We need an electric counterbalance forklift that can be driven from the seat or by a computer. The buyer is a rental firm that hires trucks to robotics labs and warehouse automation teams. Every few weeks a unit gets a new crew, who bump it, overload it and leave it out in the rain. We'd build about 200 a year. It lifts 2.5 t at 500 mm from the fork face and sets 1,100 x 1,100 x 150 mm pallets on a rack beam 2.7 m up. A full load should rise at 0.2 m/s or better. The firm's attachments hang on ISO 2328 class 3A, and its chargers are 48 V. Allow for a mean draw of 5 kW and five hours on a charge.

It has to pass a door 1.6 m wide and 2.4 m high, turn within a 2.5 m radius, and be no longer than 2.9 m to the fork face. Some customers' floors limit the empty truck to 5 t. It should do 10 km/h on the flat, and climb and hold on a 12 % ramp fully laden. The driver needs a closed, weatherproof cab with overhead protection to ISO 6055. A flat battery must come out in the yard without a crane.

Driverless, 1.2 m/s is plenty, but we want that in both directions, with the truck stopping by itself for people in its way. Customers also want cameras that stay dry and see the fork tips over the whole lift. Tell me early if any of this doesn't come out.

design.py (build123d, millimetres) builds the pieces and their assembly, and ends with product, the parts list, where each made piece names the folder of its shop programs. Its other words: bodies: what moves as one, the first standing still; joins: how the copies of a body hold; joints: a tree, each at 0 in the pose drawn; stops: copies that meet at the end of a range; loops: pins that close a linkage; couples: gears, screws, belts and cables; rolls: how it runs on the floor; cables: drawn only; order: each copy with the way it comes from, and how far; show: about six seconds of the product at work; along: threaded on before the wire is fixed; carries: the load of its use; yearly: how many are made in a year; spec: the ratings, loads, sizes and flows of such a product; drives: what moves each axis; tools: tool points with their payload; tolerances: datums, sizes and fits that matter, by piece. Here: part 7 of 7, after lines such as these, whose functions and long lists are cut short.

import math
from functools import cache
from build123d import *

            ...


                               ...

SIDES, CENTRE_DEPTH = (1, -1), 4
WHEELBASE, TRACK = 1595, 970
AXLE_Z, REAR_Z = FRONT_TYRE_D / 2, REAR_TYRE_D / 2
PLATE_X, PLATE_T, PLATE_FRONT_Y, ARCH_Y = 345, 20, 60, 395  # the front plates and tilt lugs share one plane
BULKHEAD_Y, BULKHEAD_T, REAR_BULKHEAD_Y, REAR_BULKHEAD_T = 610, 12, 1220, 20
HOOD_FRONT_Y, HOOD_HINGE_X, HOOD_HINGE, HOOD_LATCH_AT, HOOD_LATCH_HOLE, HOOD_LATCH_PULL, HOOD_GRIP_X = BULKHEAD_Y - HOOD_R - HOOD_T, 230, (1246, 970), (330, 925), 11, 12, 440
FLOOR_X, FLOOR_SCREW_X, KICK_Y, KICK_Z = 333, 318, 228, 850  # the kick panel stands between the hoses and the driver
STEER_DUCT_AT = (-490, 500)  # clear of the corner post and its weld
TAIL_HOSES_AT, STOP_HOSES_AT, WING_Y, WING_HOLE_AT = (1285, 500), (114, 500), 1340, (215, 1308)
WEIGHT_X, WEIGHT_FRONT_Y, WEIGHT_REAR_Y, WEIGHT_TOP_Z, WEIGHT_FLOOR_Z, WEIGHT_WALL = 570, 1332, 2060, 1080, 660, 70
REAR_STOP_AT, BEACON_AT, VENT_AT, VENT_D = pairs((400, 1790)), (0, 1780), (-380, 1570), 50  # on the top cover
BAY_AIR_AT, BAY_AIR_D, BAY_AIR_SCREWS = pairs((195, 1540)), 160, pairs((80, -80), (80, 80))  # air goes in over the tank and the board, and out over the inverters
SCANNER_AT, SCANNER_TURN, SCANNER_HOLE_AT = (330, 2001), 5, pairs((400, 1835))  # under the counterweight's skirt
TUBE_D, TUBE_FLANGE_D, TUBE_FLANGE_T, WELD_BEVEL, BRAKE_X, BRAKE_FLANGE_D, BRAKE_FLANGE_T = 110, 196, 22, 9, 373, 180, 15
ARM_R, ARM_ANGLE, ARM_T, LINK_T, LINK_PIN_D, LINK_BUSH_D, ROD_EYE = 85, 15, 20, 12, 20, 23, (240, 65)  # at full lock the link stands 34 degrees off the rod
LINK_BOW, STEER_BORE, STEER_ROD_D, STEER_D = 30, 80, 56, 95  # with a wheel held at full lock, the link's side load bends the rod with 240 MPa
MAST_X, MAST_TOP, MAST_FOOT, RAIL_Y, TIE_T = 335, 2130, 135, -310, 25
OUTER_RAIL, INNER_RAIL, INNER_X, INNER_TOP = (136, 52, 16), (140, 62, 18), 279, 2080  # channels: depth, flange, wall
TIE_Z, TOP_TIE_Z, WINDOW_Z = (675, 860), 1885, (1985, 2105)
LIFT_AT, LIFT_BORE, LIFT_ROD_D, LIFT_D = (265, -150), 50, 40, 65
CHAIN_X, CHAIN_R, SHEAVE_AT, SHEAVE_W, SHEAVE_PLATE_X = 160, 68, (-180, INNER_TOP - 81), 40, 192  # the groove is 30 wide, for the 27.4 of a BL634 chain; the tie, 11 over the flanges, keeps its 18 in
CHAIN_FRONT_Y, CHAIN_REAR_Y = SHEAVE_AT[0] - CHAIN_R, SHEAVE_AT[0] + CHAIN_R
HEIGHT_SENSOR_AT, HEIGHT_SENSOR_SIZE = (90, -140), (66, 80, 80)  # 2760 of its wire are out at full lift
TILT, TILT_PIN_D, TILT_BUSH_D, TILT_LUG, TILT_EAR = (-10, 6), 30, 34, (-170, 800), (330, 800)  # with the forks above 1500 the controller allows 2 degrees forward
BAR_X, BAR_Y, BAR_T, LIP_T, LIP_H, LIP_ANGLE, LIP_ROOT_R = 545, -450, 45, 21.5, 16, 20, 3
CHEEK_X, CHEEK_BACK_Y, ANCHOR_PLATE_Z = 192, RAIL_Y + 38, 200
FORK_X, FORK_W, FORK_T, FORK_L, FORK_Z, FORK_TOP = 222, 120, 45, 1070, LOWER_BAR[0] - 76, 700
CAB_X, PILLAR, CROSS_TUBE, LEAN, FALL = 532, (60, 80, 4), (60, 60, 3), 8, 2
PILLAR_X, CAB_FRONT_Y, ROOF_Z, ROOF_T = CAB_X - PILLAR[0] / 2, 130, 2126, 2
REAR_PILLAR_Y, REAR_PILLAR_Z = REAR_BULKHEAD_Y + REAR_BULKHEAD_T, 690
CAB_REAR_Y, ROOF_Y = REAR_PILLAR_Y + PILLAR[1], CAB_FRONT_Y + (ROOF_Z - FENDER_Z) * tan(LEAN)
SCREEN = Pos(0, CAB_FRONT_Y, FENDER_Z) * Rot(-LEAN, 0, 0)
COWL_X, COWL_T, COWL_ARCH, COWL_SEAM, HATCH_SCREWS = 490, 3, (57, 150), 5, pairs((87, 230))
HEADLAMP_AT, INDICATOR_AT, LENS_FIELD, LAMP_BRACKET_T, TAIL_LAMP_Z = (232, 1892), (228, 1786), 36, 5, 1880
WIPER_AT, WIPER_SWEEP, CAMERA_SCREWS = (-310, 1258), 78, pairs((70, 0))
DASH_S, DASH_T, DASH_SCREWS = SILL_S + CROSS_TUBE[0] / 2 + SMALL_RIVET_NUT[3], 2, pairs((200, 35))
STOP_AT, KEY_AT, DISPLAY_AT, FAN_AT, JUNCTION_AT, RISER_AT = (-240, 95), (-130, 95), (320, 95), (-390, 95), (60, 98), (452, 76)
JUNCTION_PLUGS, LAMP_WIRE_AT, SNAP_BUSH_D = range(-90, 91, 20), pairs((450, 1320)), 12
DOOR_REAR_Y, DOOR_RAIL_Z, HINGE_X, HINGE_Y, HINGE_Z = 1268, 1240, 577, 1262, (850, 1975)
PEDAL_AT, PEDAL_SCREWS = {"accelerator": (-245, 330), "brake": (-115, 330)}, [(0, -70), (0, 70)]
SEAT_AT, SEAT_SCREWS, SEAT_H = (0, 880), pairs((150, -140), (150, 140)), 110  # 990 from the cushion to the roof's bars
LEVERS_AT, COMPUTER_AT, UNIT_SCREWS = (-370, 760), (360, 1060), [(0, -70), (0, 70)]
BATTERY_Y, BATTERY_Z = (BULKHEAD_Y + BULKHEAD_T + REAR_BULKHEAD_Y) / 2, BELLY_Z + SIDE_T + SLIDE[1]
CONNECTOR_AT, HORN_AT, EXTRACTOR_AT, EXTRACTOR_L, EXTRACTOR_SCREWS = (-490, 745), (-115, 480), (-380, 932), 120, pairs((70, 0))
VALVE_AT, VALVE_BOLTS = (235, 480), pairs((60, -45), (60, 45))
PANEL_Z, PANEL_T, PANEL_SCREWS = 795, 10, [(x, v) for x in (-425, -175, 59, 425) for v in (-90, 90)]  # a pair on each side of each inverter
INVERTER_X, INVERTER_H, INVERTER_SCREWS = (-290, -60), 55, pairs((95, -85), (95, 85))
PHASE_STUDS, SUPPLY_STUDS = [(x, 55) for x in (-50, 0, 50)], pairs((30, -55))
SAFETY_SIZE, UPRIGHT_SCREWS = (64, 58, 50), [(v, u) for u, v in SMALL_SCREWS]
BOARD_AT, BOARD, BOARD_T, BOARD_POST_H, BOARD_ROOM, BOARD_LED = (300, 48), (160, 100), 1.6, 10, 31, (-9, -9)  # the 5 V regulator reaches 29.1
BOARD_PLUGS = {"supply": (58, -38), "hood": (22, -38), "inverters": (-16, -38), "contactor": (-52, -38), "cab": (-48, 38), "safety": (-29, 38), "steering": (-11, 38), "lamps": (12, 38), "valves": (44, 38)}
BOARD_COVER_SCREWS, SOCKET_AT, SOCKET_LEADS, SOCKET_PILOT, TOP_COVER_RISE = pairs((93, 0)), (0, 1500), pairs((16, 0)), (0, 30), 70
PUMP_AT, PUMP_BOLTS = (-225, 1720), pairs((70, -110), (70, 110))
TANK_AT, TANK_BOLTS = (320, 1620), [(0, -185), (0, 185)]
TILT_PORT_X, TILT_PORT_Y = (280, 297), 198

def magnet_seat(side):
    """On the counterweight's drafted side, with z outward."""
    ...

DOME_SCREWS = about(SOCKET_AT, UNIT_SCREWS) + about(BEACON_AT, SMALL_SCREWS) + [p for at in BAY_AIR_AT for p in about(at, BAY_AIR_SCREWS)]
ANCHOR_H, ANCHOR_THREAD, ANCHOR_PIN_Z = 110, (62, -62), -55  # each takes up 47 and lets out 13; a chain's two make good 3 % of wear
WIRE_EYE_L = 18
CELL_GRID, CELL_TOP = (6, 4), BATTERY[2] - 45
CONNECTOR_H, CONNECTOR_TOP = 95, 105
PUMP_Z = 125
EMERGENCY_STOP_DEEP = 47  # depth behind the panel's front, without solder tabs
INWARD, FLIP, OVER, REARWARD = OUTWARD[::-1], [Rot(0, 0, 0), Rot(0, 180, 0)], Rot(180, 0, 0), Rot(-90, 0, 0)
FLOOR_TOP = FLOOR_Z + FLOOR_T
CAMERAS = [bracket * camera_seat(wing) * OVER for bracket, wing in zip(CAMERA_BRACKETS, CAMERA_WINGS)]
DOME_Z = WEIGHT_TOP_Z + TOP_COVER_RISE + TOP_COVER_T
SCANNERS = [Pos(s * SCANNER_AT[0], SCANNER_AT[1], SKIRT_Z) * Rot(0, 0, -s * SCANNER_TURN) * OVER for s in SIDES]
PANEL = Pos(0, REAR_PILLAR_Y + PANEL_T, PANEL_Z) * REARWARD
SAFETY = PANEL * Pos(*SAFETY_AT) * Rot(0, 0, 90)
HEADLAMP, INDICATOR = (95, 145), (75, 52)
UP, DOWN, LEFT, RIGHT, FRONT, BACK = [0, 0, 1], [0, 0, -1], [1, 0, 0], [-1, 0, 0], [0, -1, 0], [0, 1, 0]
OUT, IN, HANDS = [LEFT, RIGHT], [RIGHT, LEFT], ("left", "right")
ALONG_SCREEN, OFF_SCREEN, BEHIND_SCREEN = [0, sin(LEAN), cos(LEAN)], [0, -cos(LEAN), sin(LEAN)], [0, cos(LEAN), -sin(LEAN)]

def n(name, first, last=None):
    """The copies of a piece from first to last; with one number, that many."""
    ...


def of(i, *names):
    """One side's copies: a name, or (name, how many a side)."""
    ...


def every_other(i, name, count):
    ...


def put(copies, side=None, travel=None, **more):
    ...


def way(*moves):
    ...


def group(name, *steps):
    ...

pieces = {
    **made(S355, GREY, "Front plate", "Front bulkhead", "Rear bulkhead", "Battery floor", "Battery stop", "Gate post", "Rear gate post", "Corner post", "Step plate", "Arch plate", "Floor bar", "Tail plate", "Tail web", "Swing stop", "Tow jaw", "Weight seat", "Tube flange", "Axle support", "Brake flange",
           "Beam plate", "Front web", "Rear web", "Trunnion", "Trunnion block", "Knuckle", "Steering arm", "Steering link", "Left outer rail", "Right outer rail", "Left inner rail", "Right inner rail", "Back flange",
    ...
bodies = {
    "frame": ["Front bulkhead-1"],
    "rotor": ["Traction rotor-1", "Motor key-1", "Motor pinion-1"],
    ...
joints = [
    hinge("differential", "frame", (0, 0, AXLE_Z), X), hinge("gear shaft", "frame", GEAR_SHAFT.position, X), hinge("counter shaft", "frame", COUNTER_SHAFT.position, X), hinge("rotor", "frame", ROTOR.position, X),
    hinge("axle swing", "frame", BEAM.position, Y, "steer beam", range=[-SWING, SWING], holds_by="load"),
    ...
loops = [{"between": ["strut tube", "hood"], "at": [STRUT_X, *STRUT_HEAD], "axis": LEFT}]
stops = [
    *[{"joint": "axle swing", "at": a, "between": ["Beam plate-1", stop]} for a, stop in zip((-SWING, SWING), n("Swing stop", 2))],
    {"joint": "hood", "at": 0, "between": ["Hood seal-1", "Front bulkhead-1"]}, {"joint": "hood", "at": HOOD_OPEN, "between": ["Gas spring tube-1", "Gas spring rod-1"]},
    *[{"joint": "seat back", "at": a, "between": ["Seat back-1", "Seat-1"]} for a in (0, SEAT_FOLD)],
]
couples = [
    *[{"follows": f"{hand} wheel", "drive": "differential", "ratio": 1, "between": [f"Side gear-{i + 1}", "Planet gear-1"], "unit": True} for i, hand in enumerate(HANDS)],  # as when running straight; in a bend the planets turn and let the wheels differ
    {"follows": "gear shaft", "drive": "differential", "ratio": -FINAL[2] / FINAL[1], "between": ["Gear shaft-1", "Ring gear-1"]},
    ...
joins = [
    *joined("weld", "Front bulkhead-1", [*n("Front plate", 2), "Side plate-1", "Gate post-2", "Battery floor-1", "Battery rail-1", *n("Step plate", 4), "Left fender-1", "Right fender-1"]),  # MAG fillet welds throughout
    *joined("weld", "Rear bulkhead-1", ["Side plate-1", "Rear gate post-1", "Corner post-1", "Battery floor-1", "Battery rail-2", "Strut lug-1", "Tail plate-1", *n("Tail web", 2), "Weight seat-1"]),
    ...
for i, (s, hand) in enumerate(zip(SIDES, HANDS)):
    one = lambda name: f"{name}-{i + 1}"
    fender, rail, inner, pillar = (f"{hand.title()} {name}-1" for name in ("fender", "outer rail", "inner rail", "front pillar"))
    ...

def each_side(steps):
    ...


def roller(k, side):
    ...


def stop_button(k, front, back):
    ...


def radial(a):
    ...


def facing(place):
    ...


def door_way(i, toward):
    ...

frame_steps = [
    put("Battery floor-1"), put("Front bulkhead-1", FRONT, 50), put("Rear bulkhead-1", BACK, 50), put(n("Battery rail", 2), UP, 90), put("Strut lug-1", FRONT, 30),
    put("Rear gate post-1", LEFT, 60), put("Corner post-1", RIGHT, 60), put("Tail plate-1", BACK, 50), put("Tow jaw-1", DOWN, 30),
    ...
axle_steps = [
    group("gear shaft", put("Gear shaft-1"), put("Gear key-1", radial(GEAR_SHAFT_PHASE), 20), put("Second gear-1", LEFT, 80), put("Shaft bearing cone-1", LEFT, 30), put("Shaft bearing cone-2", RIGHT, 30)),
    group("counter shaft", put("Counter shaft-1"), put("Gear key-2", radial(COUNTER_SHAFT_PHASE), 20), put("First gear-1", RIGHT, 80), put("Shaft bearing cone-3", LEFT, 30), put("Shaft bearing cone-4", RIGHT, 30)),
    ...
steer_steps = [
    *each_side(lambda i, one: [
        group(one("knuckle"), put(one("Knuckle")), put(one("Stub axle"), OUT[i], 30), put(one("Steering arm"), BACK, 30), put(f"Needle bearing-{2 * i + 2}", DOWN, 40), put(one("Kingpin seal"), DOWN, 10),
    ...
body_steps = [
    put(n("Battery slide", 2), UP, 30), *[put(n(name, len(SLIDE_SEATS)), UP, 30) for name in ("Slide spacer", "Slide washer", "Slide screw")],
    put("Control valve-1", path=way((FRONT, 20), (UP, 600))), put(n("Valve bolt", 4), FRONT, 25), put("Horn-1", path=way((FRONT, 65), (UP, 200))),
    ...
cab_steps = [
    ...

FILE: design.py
    *[group(f"camera-{i + 1}", put(bracket), put(f"Depth camera-{i + 1}", facing(camera), 30), put(of(i, ("Camera screw", 2)), facing(camera), 25), put(of(i, ("Camera nut", 2)), facing(camera * OVER), 16))
      for i, (bracket, camera) in enumerate(zip(("Camera bracket-1", "Upper camera bracket-1"), CAMERAS))],
    put("@camera-1", BEHIND_SCREEN, 100), put("@camera-2", BEHIND_SCREEN, 100), put(n("Camera screw", 5, 8), BEHIND_SCREEN, 25),
    put("Header window seal-1", OFF_SCREEN, 30), put("Header window-1", OFF_SCREEN, 30), put("Roof window seal-1", UP, 30), put("Roof window-1", UP, 30),

    put(n("Cable bush", 2), OFF_SCREEN, 10), put("Cowl hatch-1", OFF_SCREEN, 20), put(n("Hatch bolt", 2), OFF_SCREEN, 20), put("Windscreen seal-1", OFF_SCREEN, 30), put("Windscreen-1", OFF_SCREEN, 30), put("Rear window seal-1", BACK, 30), put("Rear window-1", BACK, 30),
    put("Wiper motor-1", path=way((BEHIND_SCREEN, 110), (DOWN, 200), (RIGHT, 500))), put("Wiper nut-1", OFF_SCREEN, 40), put("Wiper arm-1", OFF_SCREEN, 30), put(n("Tail lamp", 2), BACK, 30), put(n("Tail lamp screw", 4), BACK, 30),
    *each_side(lambda i, one: [put(of(i, "Headlamp body", "Headlamp lens"), FRONT, 80), put(of(i, "Indicator body", "Indicator lens"), FRONT, 80), put(every_other(i, "Lamp bolt", 4), OUT[i], 30), put(one("Door seal"), OUT[i], 20),
                               put(one("Door striker"), path=way((BEHIND_SCREEN, 30), (OUT[i], 150)))]),
    put(n("Bay seal", 2), BACK, 30), put("Counterweight-1", BACK, 800), put(n("Counterweight bolt", 4), UP, 110), put(n("Safety scanner", 2), DOWN, 30), put(n("Scanner screw", 4), DOWN, 20),
    put(["Pump motor-1", "Gear pump-1"], UP, 400), put("Oil tank-1", UP, 400), put(n("Foot bolt", 6), UP, 40),
    group("top cover", put("Top cover-1"), put(["Charging socket-1", "Beacon-1", "Vent-1", "Bay fan-1", "Bay air outlet-1"], UP, 30),
          put(n("Socket washer", len(DOME_SCREWS)), DOWN, 10), put(n("Socket screw", len(DOME_SCREWS)), DOWN, 20), *stop_button(2, UP, DOWN), *stop_button(3, UP, DOWN)),
    *[put(f"Door magnet-{i + 1}", list(magnet_seat(s).z_dir), 20) for i, s in enumerate(SIDES)], put("@top cover", UP, 50), put(n("Top cover washer", 4), UP, 10), put(n("Top cover screw", 4), UP, 30),
    put("Rain flap-1", LEFT, 1100), put("Tow pin-1", UP, 140), put("Tow pin clip-1", BACK, 70),
    *each_side(lambda i, one: [group(
        one("door"), put(one("Door bow")), put(one("Door rail"), door_way(i, BACK), 30), put(one("Door stile"), door_way(i, BACK), 30), put(one("Door skin"), door_way(i, OUT[i]), 30),
        put(every_other(i, "Door hinge head", 4), door_way(i, OUT[i]), 30), put(one("Door pull"), door_way(i, IN[i]), 30), put(of(i, "Upper door window", "Lower door window", "Door latch"), door_way(i, IN[i]), 40),
        put(one("Door handle"), door_way(i, OUT[i]), 45), put(of(i, ("Latch screw", 2)), door_way(i, IN[i]), 80))]),
    put("@door-1", UP, 60, turn={"at": [HINGE_X, HINGE_Y, 0], "axis": UP, "angle": 120}), put("@door-2", UP, 60),
    put("Floorboard-1", path=way((UP, 30), (RIGHT, 1000))), put(n("Floor screw", 5, 6), UP, 30),
]
mast_steps = [
    group("carriage", put("Lower bar-1"), put(n("End bar", 2), UP, 30), put("Upper bar-1", UP, 30), put(n("Carriage cheek", 2), BACK, 30), put("Anchor plate-1", BACK, 200),
          *each_side(lambda i, one: [put(every_other(i, "Carriage stub", 4), OUT[i], 30)]), *[step for k in range(5, 9) for step in roller(k, OUT[(k - 1) % 2])]),
    group("inner mast", put("Inner top tie-1"), put(["Left inner rail-1", "Right inner rail-1", *n("Sheave plate", 2)], DOWN, 30), put(n("Back flange", 2), DOWN, 2000), put("Inner foot tie-1", BACK, 30),
          *each_side(lambda i, one: [put(one("Mast stub"), OUT[i], 30), put(one("Sheave stub"), IN[i], 30)]),
          *each_side(lambda i, one: [*roller(i + 1, OUT[i]), put(of(i, "Sheave race", "Chain sheave"), IN[i], 50), put(one("Sheave circlip"), IN[i], 20)]), put("@carriage", DOWN, 600)),
    *each_side(lambda i, one: [group(one("top roller"), put(one("Top stub")), *roller(i + 3, IN[i]))]),
    group("mast", put("Mast foot-1"), put(["Left outer rail-1", "Right outer rail-1", *n("Pivot bracket", 2)], UP, 30), put("Mast tie-1", BACK, 300), put(n("Tie post", 2), UP, 30), put("Tilt lug-1", LEFT, 40), put("Tilt lug-2", RIGHT, 40),
          put(["Mast tie-2", "Outer top tie-1"], BACK, 300), put(n("Wear plug", 2), FRONT, 16), put("Tilt bush-3", LEFT, 30), put("Tilt bush-4", RIGHT, 30), put(n("Pivot bush half", 2), DOWN, 70),
          *each_side(lambda i, one: [put(of(i, "Lift cylinder barrel", "Lift cylinder rod"), UP, 2000)]), put(n("Lift cylinder bolt", 2), DOWN, 60),
          put("Height encoder-1", BACK, 120), put(n("Height encoder bolt", 2), UP, 20), put(n("Anchor nut", 2), BACK, 60), put(n("Chain anchor", 2), UP, 80), put(n("Anchor nut", 5, 6), DOWN, 45),
          put(n("Anchor split pin", 2), FRONT, 30),
          put("@inner mast", UP, 2100), put(n("Lift cylinder bolt", 3, 4), UP, 60), put("Wire eye-1", DOWN, 20),
          *each_side(lambda i, one: [put("@" + one("top roller"), FRONT, 160), put(one("Top stub bolt"), OUT[i], 50)]),
          *each_side(lambda i, one: [put(f"{name}-{i + 3}", path=way((UP, 85), (IN[i], 20), (FRONT, 300))) for name in ("Anchor nut", "Chain anchor")]),
          put(n("Anchor nut", 7, 8), DOWN, 45), put(n("Anchor split pin", 3, 4), FRONT, 30)),
    put("@mast", path=way((UP, 56), (FRONT, 600))), put(n("Pivot bush half", 3, 4), DOWN, 70),
    *each_side(lambda i, one: [group(one("pivot cap"), put(one("Pivot cap")), put(one("Pivot peg"), UP, 15), put(one("Pivot nipple"), DOWN, 10)), put("@" + one("pivot cap"), DOWN, 100)]), put(n("Pivot cap bolt", 4), DOWN, 110),
    *each_side(lambda i, one: [put(f"Tilt pin-{i + 3}", OUT[i], 75), put(f"Tilt circlip-{i + 3}", path=way((IN[i], 12), (BACK, 170), (UP, 1500))), put(f"Tilt nipple-{i + 3}", OUT[i], 10),
                               put(one("Fork"), OUT[i], 400), put(one("Fork latch pin"), UP, 100)]),
    put("Fork stop screw-1", UP, 30),
    group("backrest", put("Backrest hoop-1"), put(n("Backrest post", 2), FRONT, 60), put("Backrest rail-1", FRONT, 60), put(n("Backrest upright", 7), FRONT, 60)),
    put("@backrest", FRONT, 120), *each_side(lambda i, one: [put(every_other(i, "Backrest bolt", 4), OUT[i], 60)]),
]


def fixed(body, at, toward):
    return [body, [round(v, 1) for v in at], [round(v, 3) for v in Vector(toward).normalized()]]


def cable(d, *route, finish="black rubber"):
    """Straight runs from corner to corner, bent at 3.5 diameters. A name is the body that carries the corners after it."""
    body, corners = "frame", []
    for step in route:
        if isinstance(step, str):
            body = step
        else:
            corners.append((body, Vector(step)))
    legs = [(b - a).normalized() for (_, a), (_, b) in zip(corners, corners[1:])]
    through = [fixed(*corners[0], legs[0])]
    for (body, corner), come, go in zip(corners[1:], legs, legs[1:]):
        tangent = 3.5 * d * tan(come.get_angle(go) / 2)
        through += [fixed(body, corner - come * tangent, come), fixed(body, corner + go * tangent, go)]
    return {"d": d, "finish": finish, "through": [*through, fixed(*corners[-1], legs[-1])]}


def leaf_chain(x):  # BL634
    return {"d": 18, "finish": "blackened steel", "through": [
        fixed("outer mast", (x, CHAIN_REAR_Y, TIE_Z[1] + TIE_T + ANCHOR_H), UP), *[fixed("inner mast", (x, *polar(CHAIN_R, a, SHEAVE_AT)), radial(a + 90)) for a in range(0, 181, 45)],
        fixed("carriage", (x, CHAIN_FRONT_Y, ANCHOR_PLATE_Z + TIE_T + ANCHOR_H), DOWN)]}


def on_screen(x, n, s):
    return (SCREEN * Pos(x, n, s)).position


def from_board(plug, y, aside=0):
    x, _, z = (PANEL * Pos(*BOARD_AT) * Pos(*BOARD_PLUGS[plug])).position
    return (x + aside, REAR_PILLAR_Y + PANEL_T + BOARD_POST_H + 8, z), (x + aside, y, z)


def from_junction(plug, s, aside=0):
    x, n = JUNCTION_AT[0] + JUNCTION_PLUGS[plug] + aside, JUNCTION_AT[1]
    return on_screen(x, n, DASH_S - 56), on_screen(x, n, s)


def behind_kick_panel(plug, x, aside=0):
    return *from_junction(plug, 235, aside), (x, 193, KICK_Z + 30), (x, 193, KICK_Z - 50)


def over_the_hinge(x, y, z):
    """From the controller bay up into the cab, close past the hood's axis, where opening hardly moves it."""
    return (x, y, 935), (x, HOOD_HINGE[0] + 4, 935), (x, HOOD_HINGE[0] + 4, z), "hood"


def from_safety(u, v, y):
    x, z = SAFETY.position.X + u, SAFETY.position.Z + v
    return (x, SAFETY.position.Y + SAFETY_SIZE[2], z), (x, y, z)


def past_battery(x, row):
    """Forward through the ducts of the two bulkheads, in one of three rows."""
    return (x, 1150, DUCT_ROWS[row][0]), (x, 720, DUCT_ROWS[row][1])


def through_steer_duct(aside, y):
    x, z = STEER_DUCT_AT
    return (x + aside, y, z), (x + aside, REAR_BULKHEAD_Y - 35, z)


def up_the_pillar(aside, s):
    return [*from_junction(8, 240 + aside, aside), on_screen(RISER_AT[0] - aside, RISER_AT[1], 240 + aside), on_screen(RISER_AT[0] - aside, RISER_AT[1], s)]


def to_headlamp(x):
    return on_screen(x, -72, LAMP_WIRE_AT[0][1]), (x, 240, HEADLAMP_AT[1] + HEADLAMP[1] / 2)


RED, PHASE = "red rubber", "orange rubber"
TRACTION_X, PUMP_X = INVERTER_X
STUD_Y = REAR_PILLAR_Y + PANEL_T + INVERTER_H + 7
DUCT_ROWS = (657, 365), (636, 332), (618, 316)  # heights at the rear and the front bulkhead
PLUG_Z, PUMP_PORT_Z = CONNECTOR_AT[1] + CONNECTOR_TOP, WEIGHT_FLOOR_Z + PUMP_Z
POLE_Z, STEER_PORT_Y = BATTERY_Z + CELL_TOP + 30, WHEELBASE + ROD_EYE[1] + STEER_D / 2

# Rails. 48 V, 450 A peak: battery, its plug, 500 A fuse, line contactor, both inverters; 50 mm2. The charging socket has the 200 A fuse.
#   Key line, 48 V, 5 A: from the converter's fused input over the key to the inverters' key inputs, which precharge their capacitors; the contactor closes only once both report that done.
#   24 V, 20 A: converter, fed ahead of the contactor and enabled by the key; to the interface board (5 A at most), the junction box (13 A), the computer (3 A) and the bay fan (1.3 A), 18 A in all at once.
#   5 V, 0.1 A: the interface board's regulator.
# Traction motor: its inverter, three phases of 50 mm2; encoder, thermal sensor and 24 V brake on the inverter's signal plug.
# Pump motor: its inverter, three phases of 50 mm2; encoder on the inverter's signal plug.
# Lift and tilt valve coils, contactor coil, tail lamps and beacon: low-side switches on the interface board; the valves have a second switch and a current loop.
# Stop loop: the dash button and the two on the cowl's wings, then the safety controller's two relays. It feeds the contactor coil, the valve coils and the inverters' enable, so that the motor's brake falls in.
#   The safety controller opens it for the rear buttons, the radio stop, a scanner's protective field and the charging socket's pilot.
# Driverless, the truck runs counterweight first at 1.5 m/s at most, and stops within the scanners' field; forks first it creeps at 0.3 m/s (ISO 3691-4),
#   and only while a watcher holds the radio stop's enabling switch, since no scanner guards the fork end.
# CAN joins the interface board, the safety controller, the inverters, the computer, the levers, the display, the junction box and the steer, tilt and height encoders.
# Steering servo, brake actuator, horn, headlamps, indicators, wiper and fan: fused outputs of the junction box; pedals and direction lever: its inputs.
# Lift pressure sensor: interface board, over the valves' plug; above a full load's 14.5 MPa the lift valve no longer opens for raising.
# Seat switch: interface board. Cameras: computer. Bay fan: the converter, by the fan's own thermostat. Extractor fan: the charger, by the socket's auxiliary contacts, which charges only while the fan runs.
# All cables and hoses
cables = [
    *[leaf_chain(s * CHAIN_X) for s in SIDES],
    cable(1, "outer mast", (*HEIGHT_SENSOR_AT, TIE_Z[0] + TIE_T + HEIGHT_SENSOR_SIZE[2]), "inner mast", (*HEIGHT_SENSOR_AT, INNER_TOP - WIRE_EYE_L), finish="stainless steel"),  # the height encoder's wire
    # Battery and inverters
    cable(12, (390, 1093, POLE_Z), (300, 1040, 930), (-250, 675, 930), (-486, 675, 930), (-486, 675, PLUG_Z), finish=RED),
    cable(12, (-400, 1087, POLE_Z), (-400, 980, 930), (-400, 705, 930), (-486, 705, 930), (-486, 705, PLUG_Z)),
    cable(12, (-472, 700, 713), (-472, 700, 657), (-461, 1150, 657), (-461, 1268, 657), (40, 1268, 657), (143, 1295, 665), (143, 1295, 739), finish=RED),
    cable(12, (-500, 700, 713), (-500, 700, 657), (-474, 1150, 657), (-474, 1281, 657), (-390, 1281, 657), (-390, STUD_Y, 850), (TRACTION_X - 38, STUD_Y, 850)),
    cable(12, (107, 1300, 745), (107, 1380, 745), (107, 1380, 845), (107, 1334, 845), finish=RED),
    cable(12, (143, 1334, 845), (143, 1410, 845), (PUMP_X + 30, 1410, 850), (PUMP_X + 30, STUD_Y + 7, 850), finish=RED),
    cable(12, (PUMP_X + 30, STUD_Y, 858), (PUMP_X + 30, STUD_Y, 925), (TRACTION_X + 30, STUD_Y, 925), (TRACTION_X + 30, STUD_Y, 858), finish=RED),
    cable(12, (PUMP_X - 38, STUD_Y, 850), (-170, 1340, 850), (-255, 1340, 850), (TRACTION_X - 22, STUD_Y, 850)),
    *[cable(12, (TRACTION_X + u, STUD_Y, 732), (TRACTION_X + u, STUD_Y, 695), (TRACTION_X + u, 1311 + 13 * k, 636), (-503 - 15 * k, 1311 + 13 * k, 636), *past_battery(-503 - 15 * k, 1),
            (-503 - 15 * k, 541 - 14 * k, 332), (-196 + 30 * k, 541 - 14 * k, 332), (-196 + 30 * k, 541 - 14 * k, 505), (-196 + 30 * k, 444, 505), finish=PHASE) for k, (u, _) in enumerate(PHASE_STUDS, -1)],
    cable(7, (TRACTION_X + 64, STUD_Y + 7, 805), (TRACTION_X + 64, 1360, 805), (-180, 1360, 740), (-180, 1310, 700), (-180, 1310, 618), (-474, 1310, 618), *past_battery(-474, 2),
          (-474, 569, 316), (-290, 569, 316), (-290, 505, 312), (-290, 469, 326)),
    *[cable(12, (PUMP_X + u, STUD_Y + 7, 740), (PUMP_X + u, 1440, 740), (-275 + 0.6 * u, 1580, 895), (-275 + 0.6 * u, 1675, 895), finish=PHASE) for u, _ in PHASE_STUDS],
    cable(6, (PUMP_X + 58, STUD_Y + 7, 808), (PUMP_X + 58, 1480, 808), (-150, 1600, 897), (-150, 1720, 897), (-225, 1720, 897)),
    # Charging
    cable(12, (125, 1300, 725), (125, 1440, 725), (70, 1500, 850), (16, 1500, 980), (16, SOCKET_AT[1], DOME_Z), finish=RED),
    cable(12, (PUMP_X - 30, STUD_Y + 7, 850), (PUMP_X - 30, 1440, 850), (-16, 1500, 980), (-16, SOCKET_AT[1], DOME_Z)),
    cable(5, *from_safety(-20, 20, 1400), (365, 1400, 1075), (3, 1530, 1075), (3, SOCKET_AT[1] + SOCKET_PILOT[1], DOME_Z)),
    cable(5, (-3, SOCKET_AT[1] + SOCKET_PILOT[1], DOME_Z), (-3, 1530, 1075), (-270, 1450, 1000), (-270, 1340, 940), (EXTRACTOR_AT[0] + 60, 1340, 940)),
    cable(VENT_D, (EXTRACTOR_AT[0], REAR_PILLAR_Y + EXTRACTOR_L, EXTRACTOR_AT[1]), (*VENT_AT, EXTRACTOR_AT[1]), (*VENT_AT, DOME_Z - 18)),
    # 24 V and signals behind the battery
    cable(6, (107, 1328, 853), (107, 1328, 900), (220, 1328, 900), (220, 1305, 857), (267, 1305, 857), finish=RED),
    cable(6, (PUMP_X - 30, STUD_Y, 858), (PUMP_X - 30, STUD_Y, 900), (-50, 1280, 912), (238, 1280, 912), (238, 1280, 865), (267, 1280, 865)),
    cable(6, *from_board("supply", 1345), (325, 1345, 835), (325, 1320, 835), finish=RED),
    cable(5, (275, 1320, 880), (275, 1420, 880), (BAY_AIR_AT[0][0], 1480, 1090), (*BAY_AIR_AT[0], 1090), (*BAY_AIR_AT[0], DOME_Z)),
    cable(5, *from_board("contactor", 1305), (200, 1305, 825), (157, 1305, 825)),
    cable(4, (268, 1320, 835), (268, 1395, 835), (200, 1395, 808), (PUMP_X + 70, 1395, 808), (PUMP_X + 70, STUD_Y + 7, 808), finish=RED),  # the key line, which goes on to the traction inverter with the CAN
    cable(6, *from_board("inverters", 1350), (PUMP_X + 70, 1350, 785), (PUMP_X + 70, STUD_Y + 7, 785)),
    cable(6, (PUMP_X + 58, STUD_Y + 7, 785), (PUMP_X + 58, 1345, 785), (TRACTION_X + 64, 1345, 785), (TRACTION_X + 64, STUD_Y + 7, 785)),
    cable(6, *from_board("hood", 1362, -7), *over_the_hinge(305, 1362, 990), (305, 1205, 990), (200, 1205, 990), (200, SEAT_AT[1] + 290, 990)),
    cable(6, *from_board("hood", 1372), *over_the_hinge(317, 1372, 1000), (317, 1192, 1000), (LEVERS_AT[0], 1192, 1000), (LEVERS_AT[0], LEVERS_AT[1] + 130, 1000)),
    cable(6, *from_board("hood", 1382, 7), *over_the_hinge(345, 1382, 1000), (345, COMPUTER_AT[1] + 120, 1000)),
    cable(6, (325, 1320, 880), (325, 1350, 880), *over_the_hinge(360, 1350, 1000), (360, COMPUTER_AT[1] + 120, 1000), finish=RED),
    *[cable(5, *from_board("lamps", 1305, 3 * s), (312 + 30 * s, 1295, 678), (312 + 100 * s, 1254, 678), (s * 487, 1254, 678), (s * 487, 1254, 1700), (s * PILLAR_X, 1285, TAIL_LAMP_Z), (s * PILLAR_X, CAB_REAR_Y, TAIL_LAMP_Z))
      for s in SIDES],
    cable(5, *from_board("lamps", 1425), (170, 1425, 900), (150, BEACON_AT[1], 1060), (*BEACON_AT, 1060), (*BEACON_AT, DOME_Z)),
    cable(8, *from_board("valves", 1320), (344, 1320, 618), (280, 1270, 618), (-462, 1270, 618), *past_battery(-462, 2), (-462, 581, 316), (254, 581, 316), (254, 555, 360), (254, 555, 395)),
    cable(6, *from_board("steering", 1315), (*WING_HOLE_AT, 670), (*WING_HOLE_AT, 540), (103, 1420, 508), (103, 1700, 508), "steer beam", (106, 1765, 400), (106, 1765, REAR_Z), (106, STEER_PORT_Y, REAR_Z)),
    # Safety controller: interface board, rear stop buttons and scanners
    cable(7, *from_board("safety", 1395), (385, 1395, 833), *reversed(from_safety(0, -20, 1360))),
    cable(5, *from_safety(20, 20, 1400), (405, 1400, 1060), (*REAR_STOP_AT[0], 1060), (*REAR_STOP_AT[0], DOME_Z - EMERGENCY_STOP_DEEP)),
    cable(5, *from_safety(0, 20, 1390), (385, 1390, 1050), (-300, 1420, 1050), (-300, 1790, 1060), (*REAR_STOP_AT[1], 1060), (*REAR_STOP_AT[1], DOME_Z - EMERGENCY_STOP_DEEP)),
    *[cable(6, *from_safety(20 * s, 0, y), (420 + 20 * s, y, 668), (s * 465, 1410, 668), (s * 465, hole[1], 690), (*hole, 690), (*hole, 585), (s * 320, 1945, 585), (s * 320, 1945, 205), (place * Pos(-10 * s, 35, 25)).position)
      for s, y, hole, place in zip(SIDES, (1370, 1405), SCANNER_HOLE_AT, SCANNERS)],
    # Harness and 24 V to the cab
    cable(10, *from_board("cab", 1330), (170, 1300, 636), (100, 1274, 636), (-462, 1274, 636), *past_battery(-462, 1), (-462, 581, 332), (-200, 581, 332), (-200, 581, 545), (-200, 214, 545), (-200, 214, 665),
          *reversed(behind_kick_panel(3, 10))),
    cable(8, (280, 1320, 835), (280, 1365, 835), (200, 1345, 720), (60, 1286, 636), (-474, 1286, 636), *past_battery(-474, 1), (-474, 569, 332), (-212, 569, 332), (-212, 569, 545), (-212, 214, 545), (-212, 214, 680),
          *reversed(behind_kick_panel(2, -25)), finish=RED),
    # In the cab
    cable(6, *from_junction(0, 262, 4), on_screen(*STOP_AT, 262), on_screen(*STOP_AT, DASH_S - 45)),
    cable(5, *from_junction(0, 280, -4), on_screen(*KEY_AT, 280), on_screen(*KEY_AT, DASH_S - 43)),
    cable(4, *from_junction(9, 254, -6), on_screen(430, 98, 254), on_screen(430, EMERGENCY_STOP_DEEP - COWL_T, 254)),  # the stop buttons on the cowl's wings
    cable(4, on_screen(STOP_AT[0], 85, DASH_S - 45), on_screen(STOP_AT[0], 85, 254), on_screen(-430, 85, 254), on_screen(-430, EMERGENCY_STOP_DEEP - COWL_T, 254)),
    cable(5, *from_junction(1, 248), on_screen(*FAN_AT, 248), on_screen(*FAN_AT, DASH_S + DASH_T)),
    cable(6, *from_junction(9, 268), on_screen(*DISPLAY_AT, 268), on_screen(*DISPLAY_AT, DASH_S + DASH_T)),
    cable(5, *behind_kick_panel(4, 36, -5), (-160, 212, 655), (-160, 212, 602), (*PEDAL_AT["accelerator"], 602), (*PEDAL_AT["accelerator"], FLOOR_TOP)),
    cable(4, *behind_kick_panel(4, 48), (-145, 212, 650), (-145, 212, 596), (-145, 540, 596), (HORN_AT[0], 540, 560), (HORN_AT[0], 540, HORN_AT[1]), (HORN_AT[0], BULKHEAD_Y - 38, HORN_AT[1])),
    cable(6, *behind_kick_panel(4, 60, 5), (-115, 212, 650), (-115, 212, 605), (-115, PEDAL_AT["brake"][1] - 20, 605)),
    cable(8, *from_junction(5, 190), (75, 432, 889), (32, 432, 889)),
    cable(6, *behind_kick_panel(6, 118), (118, 205, 700), (118, 205, 592), (150, 40, 592), "outer mast", (150, -10, 650), (90, -40, 735), (90, HEIGHT_SENSOR_AT[1] + HEIGHT_SENSOR_SIZE[1] / 2, 735)),
    cable(6, *behind_kick_panel(7, 140), "left tilt barrel", (PLATE_X - 75, TILT_PORT_Y, TILT_EAR[1])),
    cable(5, *up_the_pillar(-6, LAMP_WIRE_AT[0][1]), on_screen(LAMP_WIRE_AT[0][0], 30, LAMP_WIRE_AT[0][1]), *to_headlamp(LAMP_WIRE_AT[0][0])),
    cable(5, *up_the_pillar(0, WIPER_AT[1] + 10), on_screen(-220, RISER_AT[1], WIPER_AT[1] + 10), on_screen(-270, 50, LAMP_WIRE_AT[1][1]), on_screen(LAMP_WIRE_AT[1][0], 50, LAMP_WIRE_AT[1][1]), *to_headlamp(LAMP_WIRE_AT[1][0])),
    cable(5, *up_the_pillar(6, WIPER_AT[1]), on_screen(WIPER_AT[0] + 40, RISER_AT[1], WIPER_AT[1])),
    *[cable(4, (s * 442, 245, HEADLAMP_AT[1] - HEADLAMP[1] / 2 + 3), (s * 442, 245, INDICATOR_AT[1]), (s * (CAB_X - INDICATOR[0]), 245, INDICATOR_AT[1])) for s in SIDES],
    *[cable(6, *[(camera * Pos(s * u, 0, 26)).position for u in (60, 130)], (300 + 60 * k, 420, z), (x, 420, z), (x, 1248, z), (x, 1248, 985 + 8 * k), (412 + 10 * k, 1248, 985 + 8 * k), "hood", (412 + 10 * k, COMPUTER_AT[1] + 120, 1000))
      for k, (s, camera, x, z) in enumerate(zip(SIDES, CAMERAS, (462, 454), (2010, 2018)))],
    # Hoses: suction, pressure and return
    cable(30, (TANK_AT[0] - 125, PUMP_AT[1], PUMP_PORT_Z), (PUMP_AT[0] + 305, PUMP_AT[1], PUMP_PORT_Z)),
    cable(18, (20, PUMP_AT[1] - 45, PUMP_PORT_Z), (20, 1560, PUMP_PORT_Z), (20, 1412, 695), (-425, 1412, 700), (-512, 1258, 657), *past_battery(-512, 0),
          (-512, 480, 365), (-385, 480, 270), (-200, 480, 245), (292, 480, 245), (292, 545, 380), (292, 545, VALVE_AT[1] - 32)),
    cable(20, (250, TANK_AT[1] - 160, 700), (250, 1385, 690), (-410, 1385, 695), (-491, 1250, 657), *past_battery(-491, 0),
          (-491, 503, 365), (-380, 503, 270), (-200, 503, 250), (178, 503, 250), (178, 540, 380), (178, 540, VALVE_AT[1] - 32)),
    # Hoses: steering unit, steering cylinder, tilt and lift cylinders, brakes
    *[cable(12, (x, 520, 495), (x, 455, 495), (x - 25, 400, 585), (18, y, 585), (18, y, FLOOR_TOP)) for x, y in ((178, 310), (292, 280))],
    *[cable(12, "steer beam", (s * 122, STEER_PORT_Y - 3, REAR_Z), (s * 122, 1810, REAR_Z), (s * 122, 1810, 470), "frame", (s * 114, 1700, 494), (s * 114, 1285 + 15 * k, 494), *through_steer_duct(8 * s, 1285 + 15 * k),
            (-534 - 16 * k, 1105, 495), (-534 - 16 * k, 720, 385), (-534 - 16 * k, 548 - 16 * k, 385), (-285 - 20 * k, 548 - 16 * k, 385), (-285 - 20 * k, 548 - 16 * k, 585), (-70 - 10 * k, 400 - 20 * k, 585), (-18, 310 - 30 * k, 585), (-18, 310 - 30 * k, FLOOR_TOP))
      for k, s in enumerate(SIDES)],
    *[cable(12, (261, 520, z), (261, 400, z), (x, TILT_PORT_Y, z), "left tilt barrel", (x, TILT_PORT_Y, TILT_EAR[1] - 25)) for x, z in zip(TILT_PORT_X, (492, 466))],
    *[cable(12, (247, 520, z), (247, 300 - 20 * k, z), (225, TILT_PORT_Y, 574 - 16 * k), (-x, TILT_PORT_Y, 574 - 16 * k), "right tilt barrel", (-x, TILT_PORT_Y, TILT_EAR[1] - 25))
      for k, (x, z) in enumerate(zip(TILT_PORT_X, (492, 466)))],
    cable(18, (216, 520, 465), (216, 420, 465), (275, 260, 230), (275, 40, 215), "outer mast", (275, -50, 170), (275, LIFT_AT[1] + 31, 170)),
    cable(12, "outer mast", (255, LIFT_AT[1] + 31, 150), (255, -72, 150), (-255, -72, 150), (-255, LIFT_AT[1] + 31, 150), finish="zinc steel"),
    *[cable(5, (-115 + 6 * s, 311, 590), (-115 + 6 * s, 112, 590), (s * 290, 60, 560), (s * 335, 0, 478), (s * BRAKE_X, 0, 470), finish="zinc steel") for s in SIDES],
]

product = {
    "name": "Autonomous counterbalance forklift, 2.5 t, electric",
    "yearly": 200,
    "pieces": pieces, "bodies": bodies, "joins": joins, "joints": joints, "stops": stops, "loops": loops, "couples": couples, "cables": cables,
    "rolls": {"along": FRONT, "wheels": [[f"{hand} {wheel}", f"{tyre}-{i + 1}"] for wheel, tyre in (("wheel", "Front tyre"), ("rear wheel", "Rear tyre")) for i, hand in enumerate(HANDS)], "driven_by": "left wheel"},
    "drives": [  # tilt and lift each have two cylinders, rated together, and their brake is a valve that locks the oil in
        {"joint": "differential", "by": ["Traction motor-1", "Traction rotor-1"], "rated": 1520, "peak": 3800, "speed": 545, "brake": True},
        {"joint": "steer", "by": ["Steering cylinder barrel-1", "Steering cylinder rod-1"], "rated": 25000, "peak": 30700, "speed": 85},
        {"joint": "tilt", "by": ["Tilt cylinder barrel-1", "Tilt cylinder rod-1"], "rated": 36000, "peak": 45000, "speed": 4, "brake": True},
        {"joint": "lift", "by": ["Lift cylinder barrel-1", "Lift cylinder rod-1"], "rated": 63000, "peak": 70000, "speed": 130, "brake": True},
        {"joint": "wiper", "by": ["Wiper motor-1", "Wiper arm-1"], "rated": 5, "peak": 20, "speed": 105},
    ],
    "tolerances": {"together": [["Gear case", "Gear cover"]]},
    "tools": [{"on": "Fork-1", "at": [FORK_X, BAR_Y - FORK_T - 500, FORK_Z + FORK_T], "payload_kg": 2500}],
    "carries": [{"on": n("Fork", 2), "newtons": 24500}, {"on": ["Seat-1"], "newtons": 1000}],
    "order": [*frame_steps, *axle_steps, *steer_steps, *body_steps, *cab_steps, *mast_steps],
    "show": [
        {"move": {"differential": 150}, "seconds": 1.2},
        {"move": {"lift": 90, "tilt": -8}, "seconds": 1},
        {"move": {"differential": 0, "steer": 60, "handwheel": 555}, "seconds": 1.2},
        {"move": {"lift": 1400, "tilt": 0, "steer": 0, "handwheel": 0}, "seconds": 2},
        {"move": {"lift": 0}, "seconds": 1.4},
    ],
    "spec": {"grams": 4200000, "volts": 48, "watts": 5000, "run_hours": 5, "use": "vehicle, outdoor"},
}
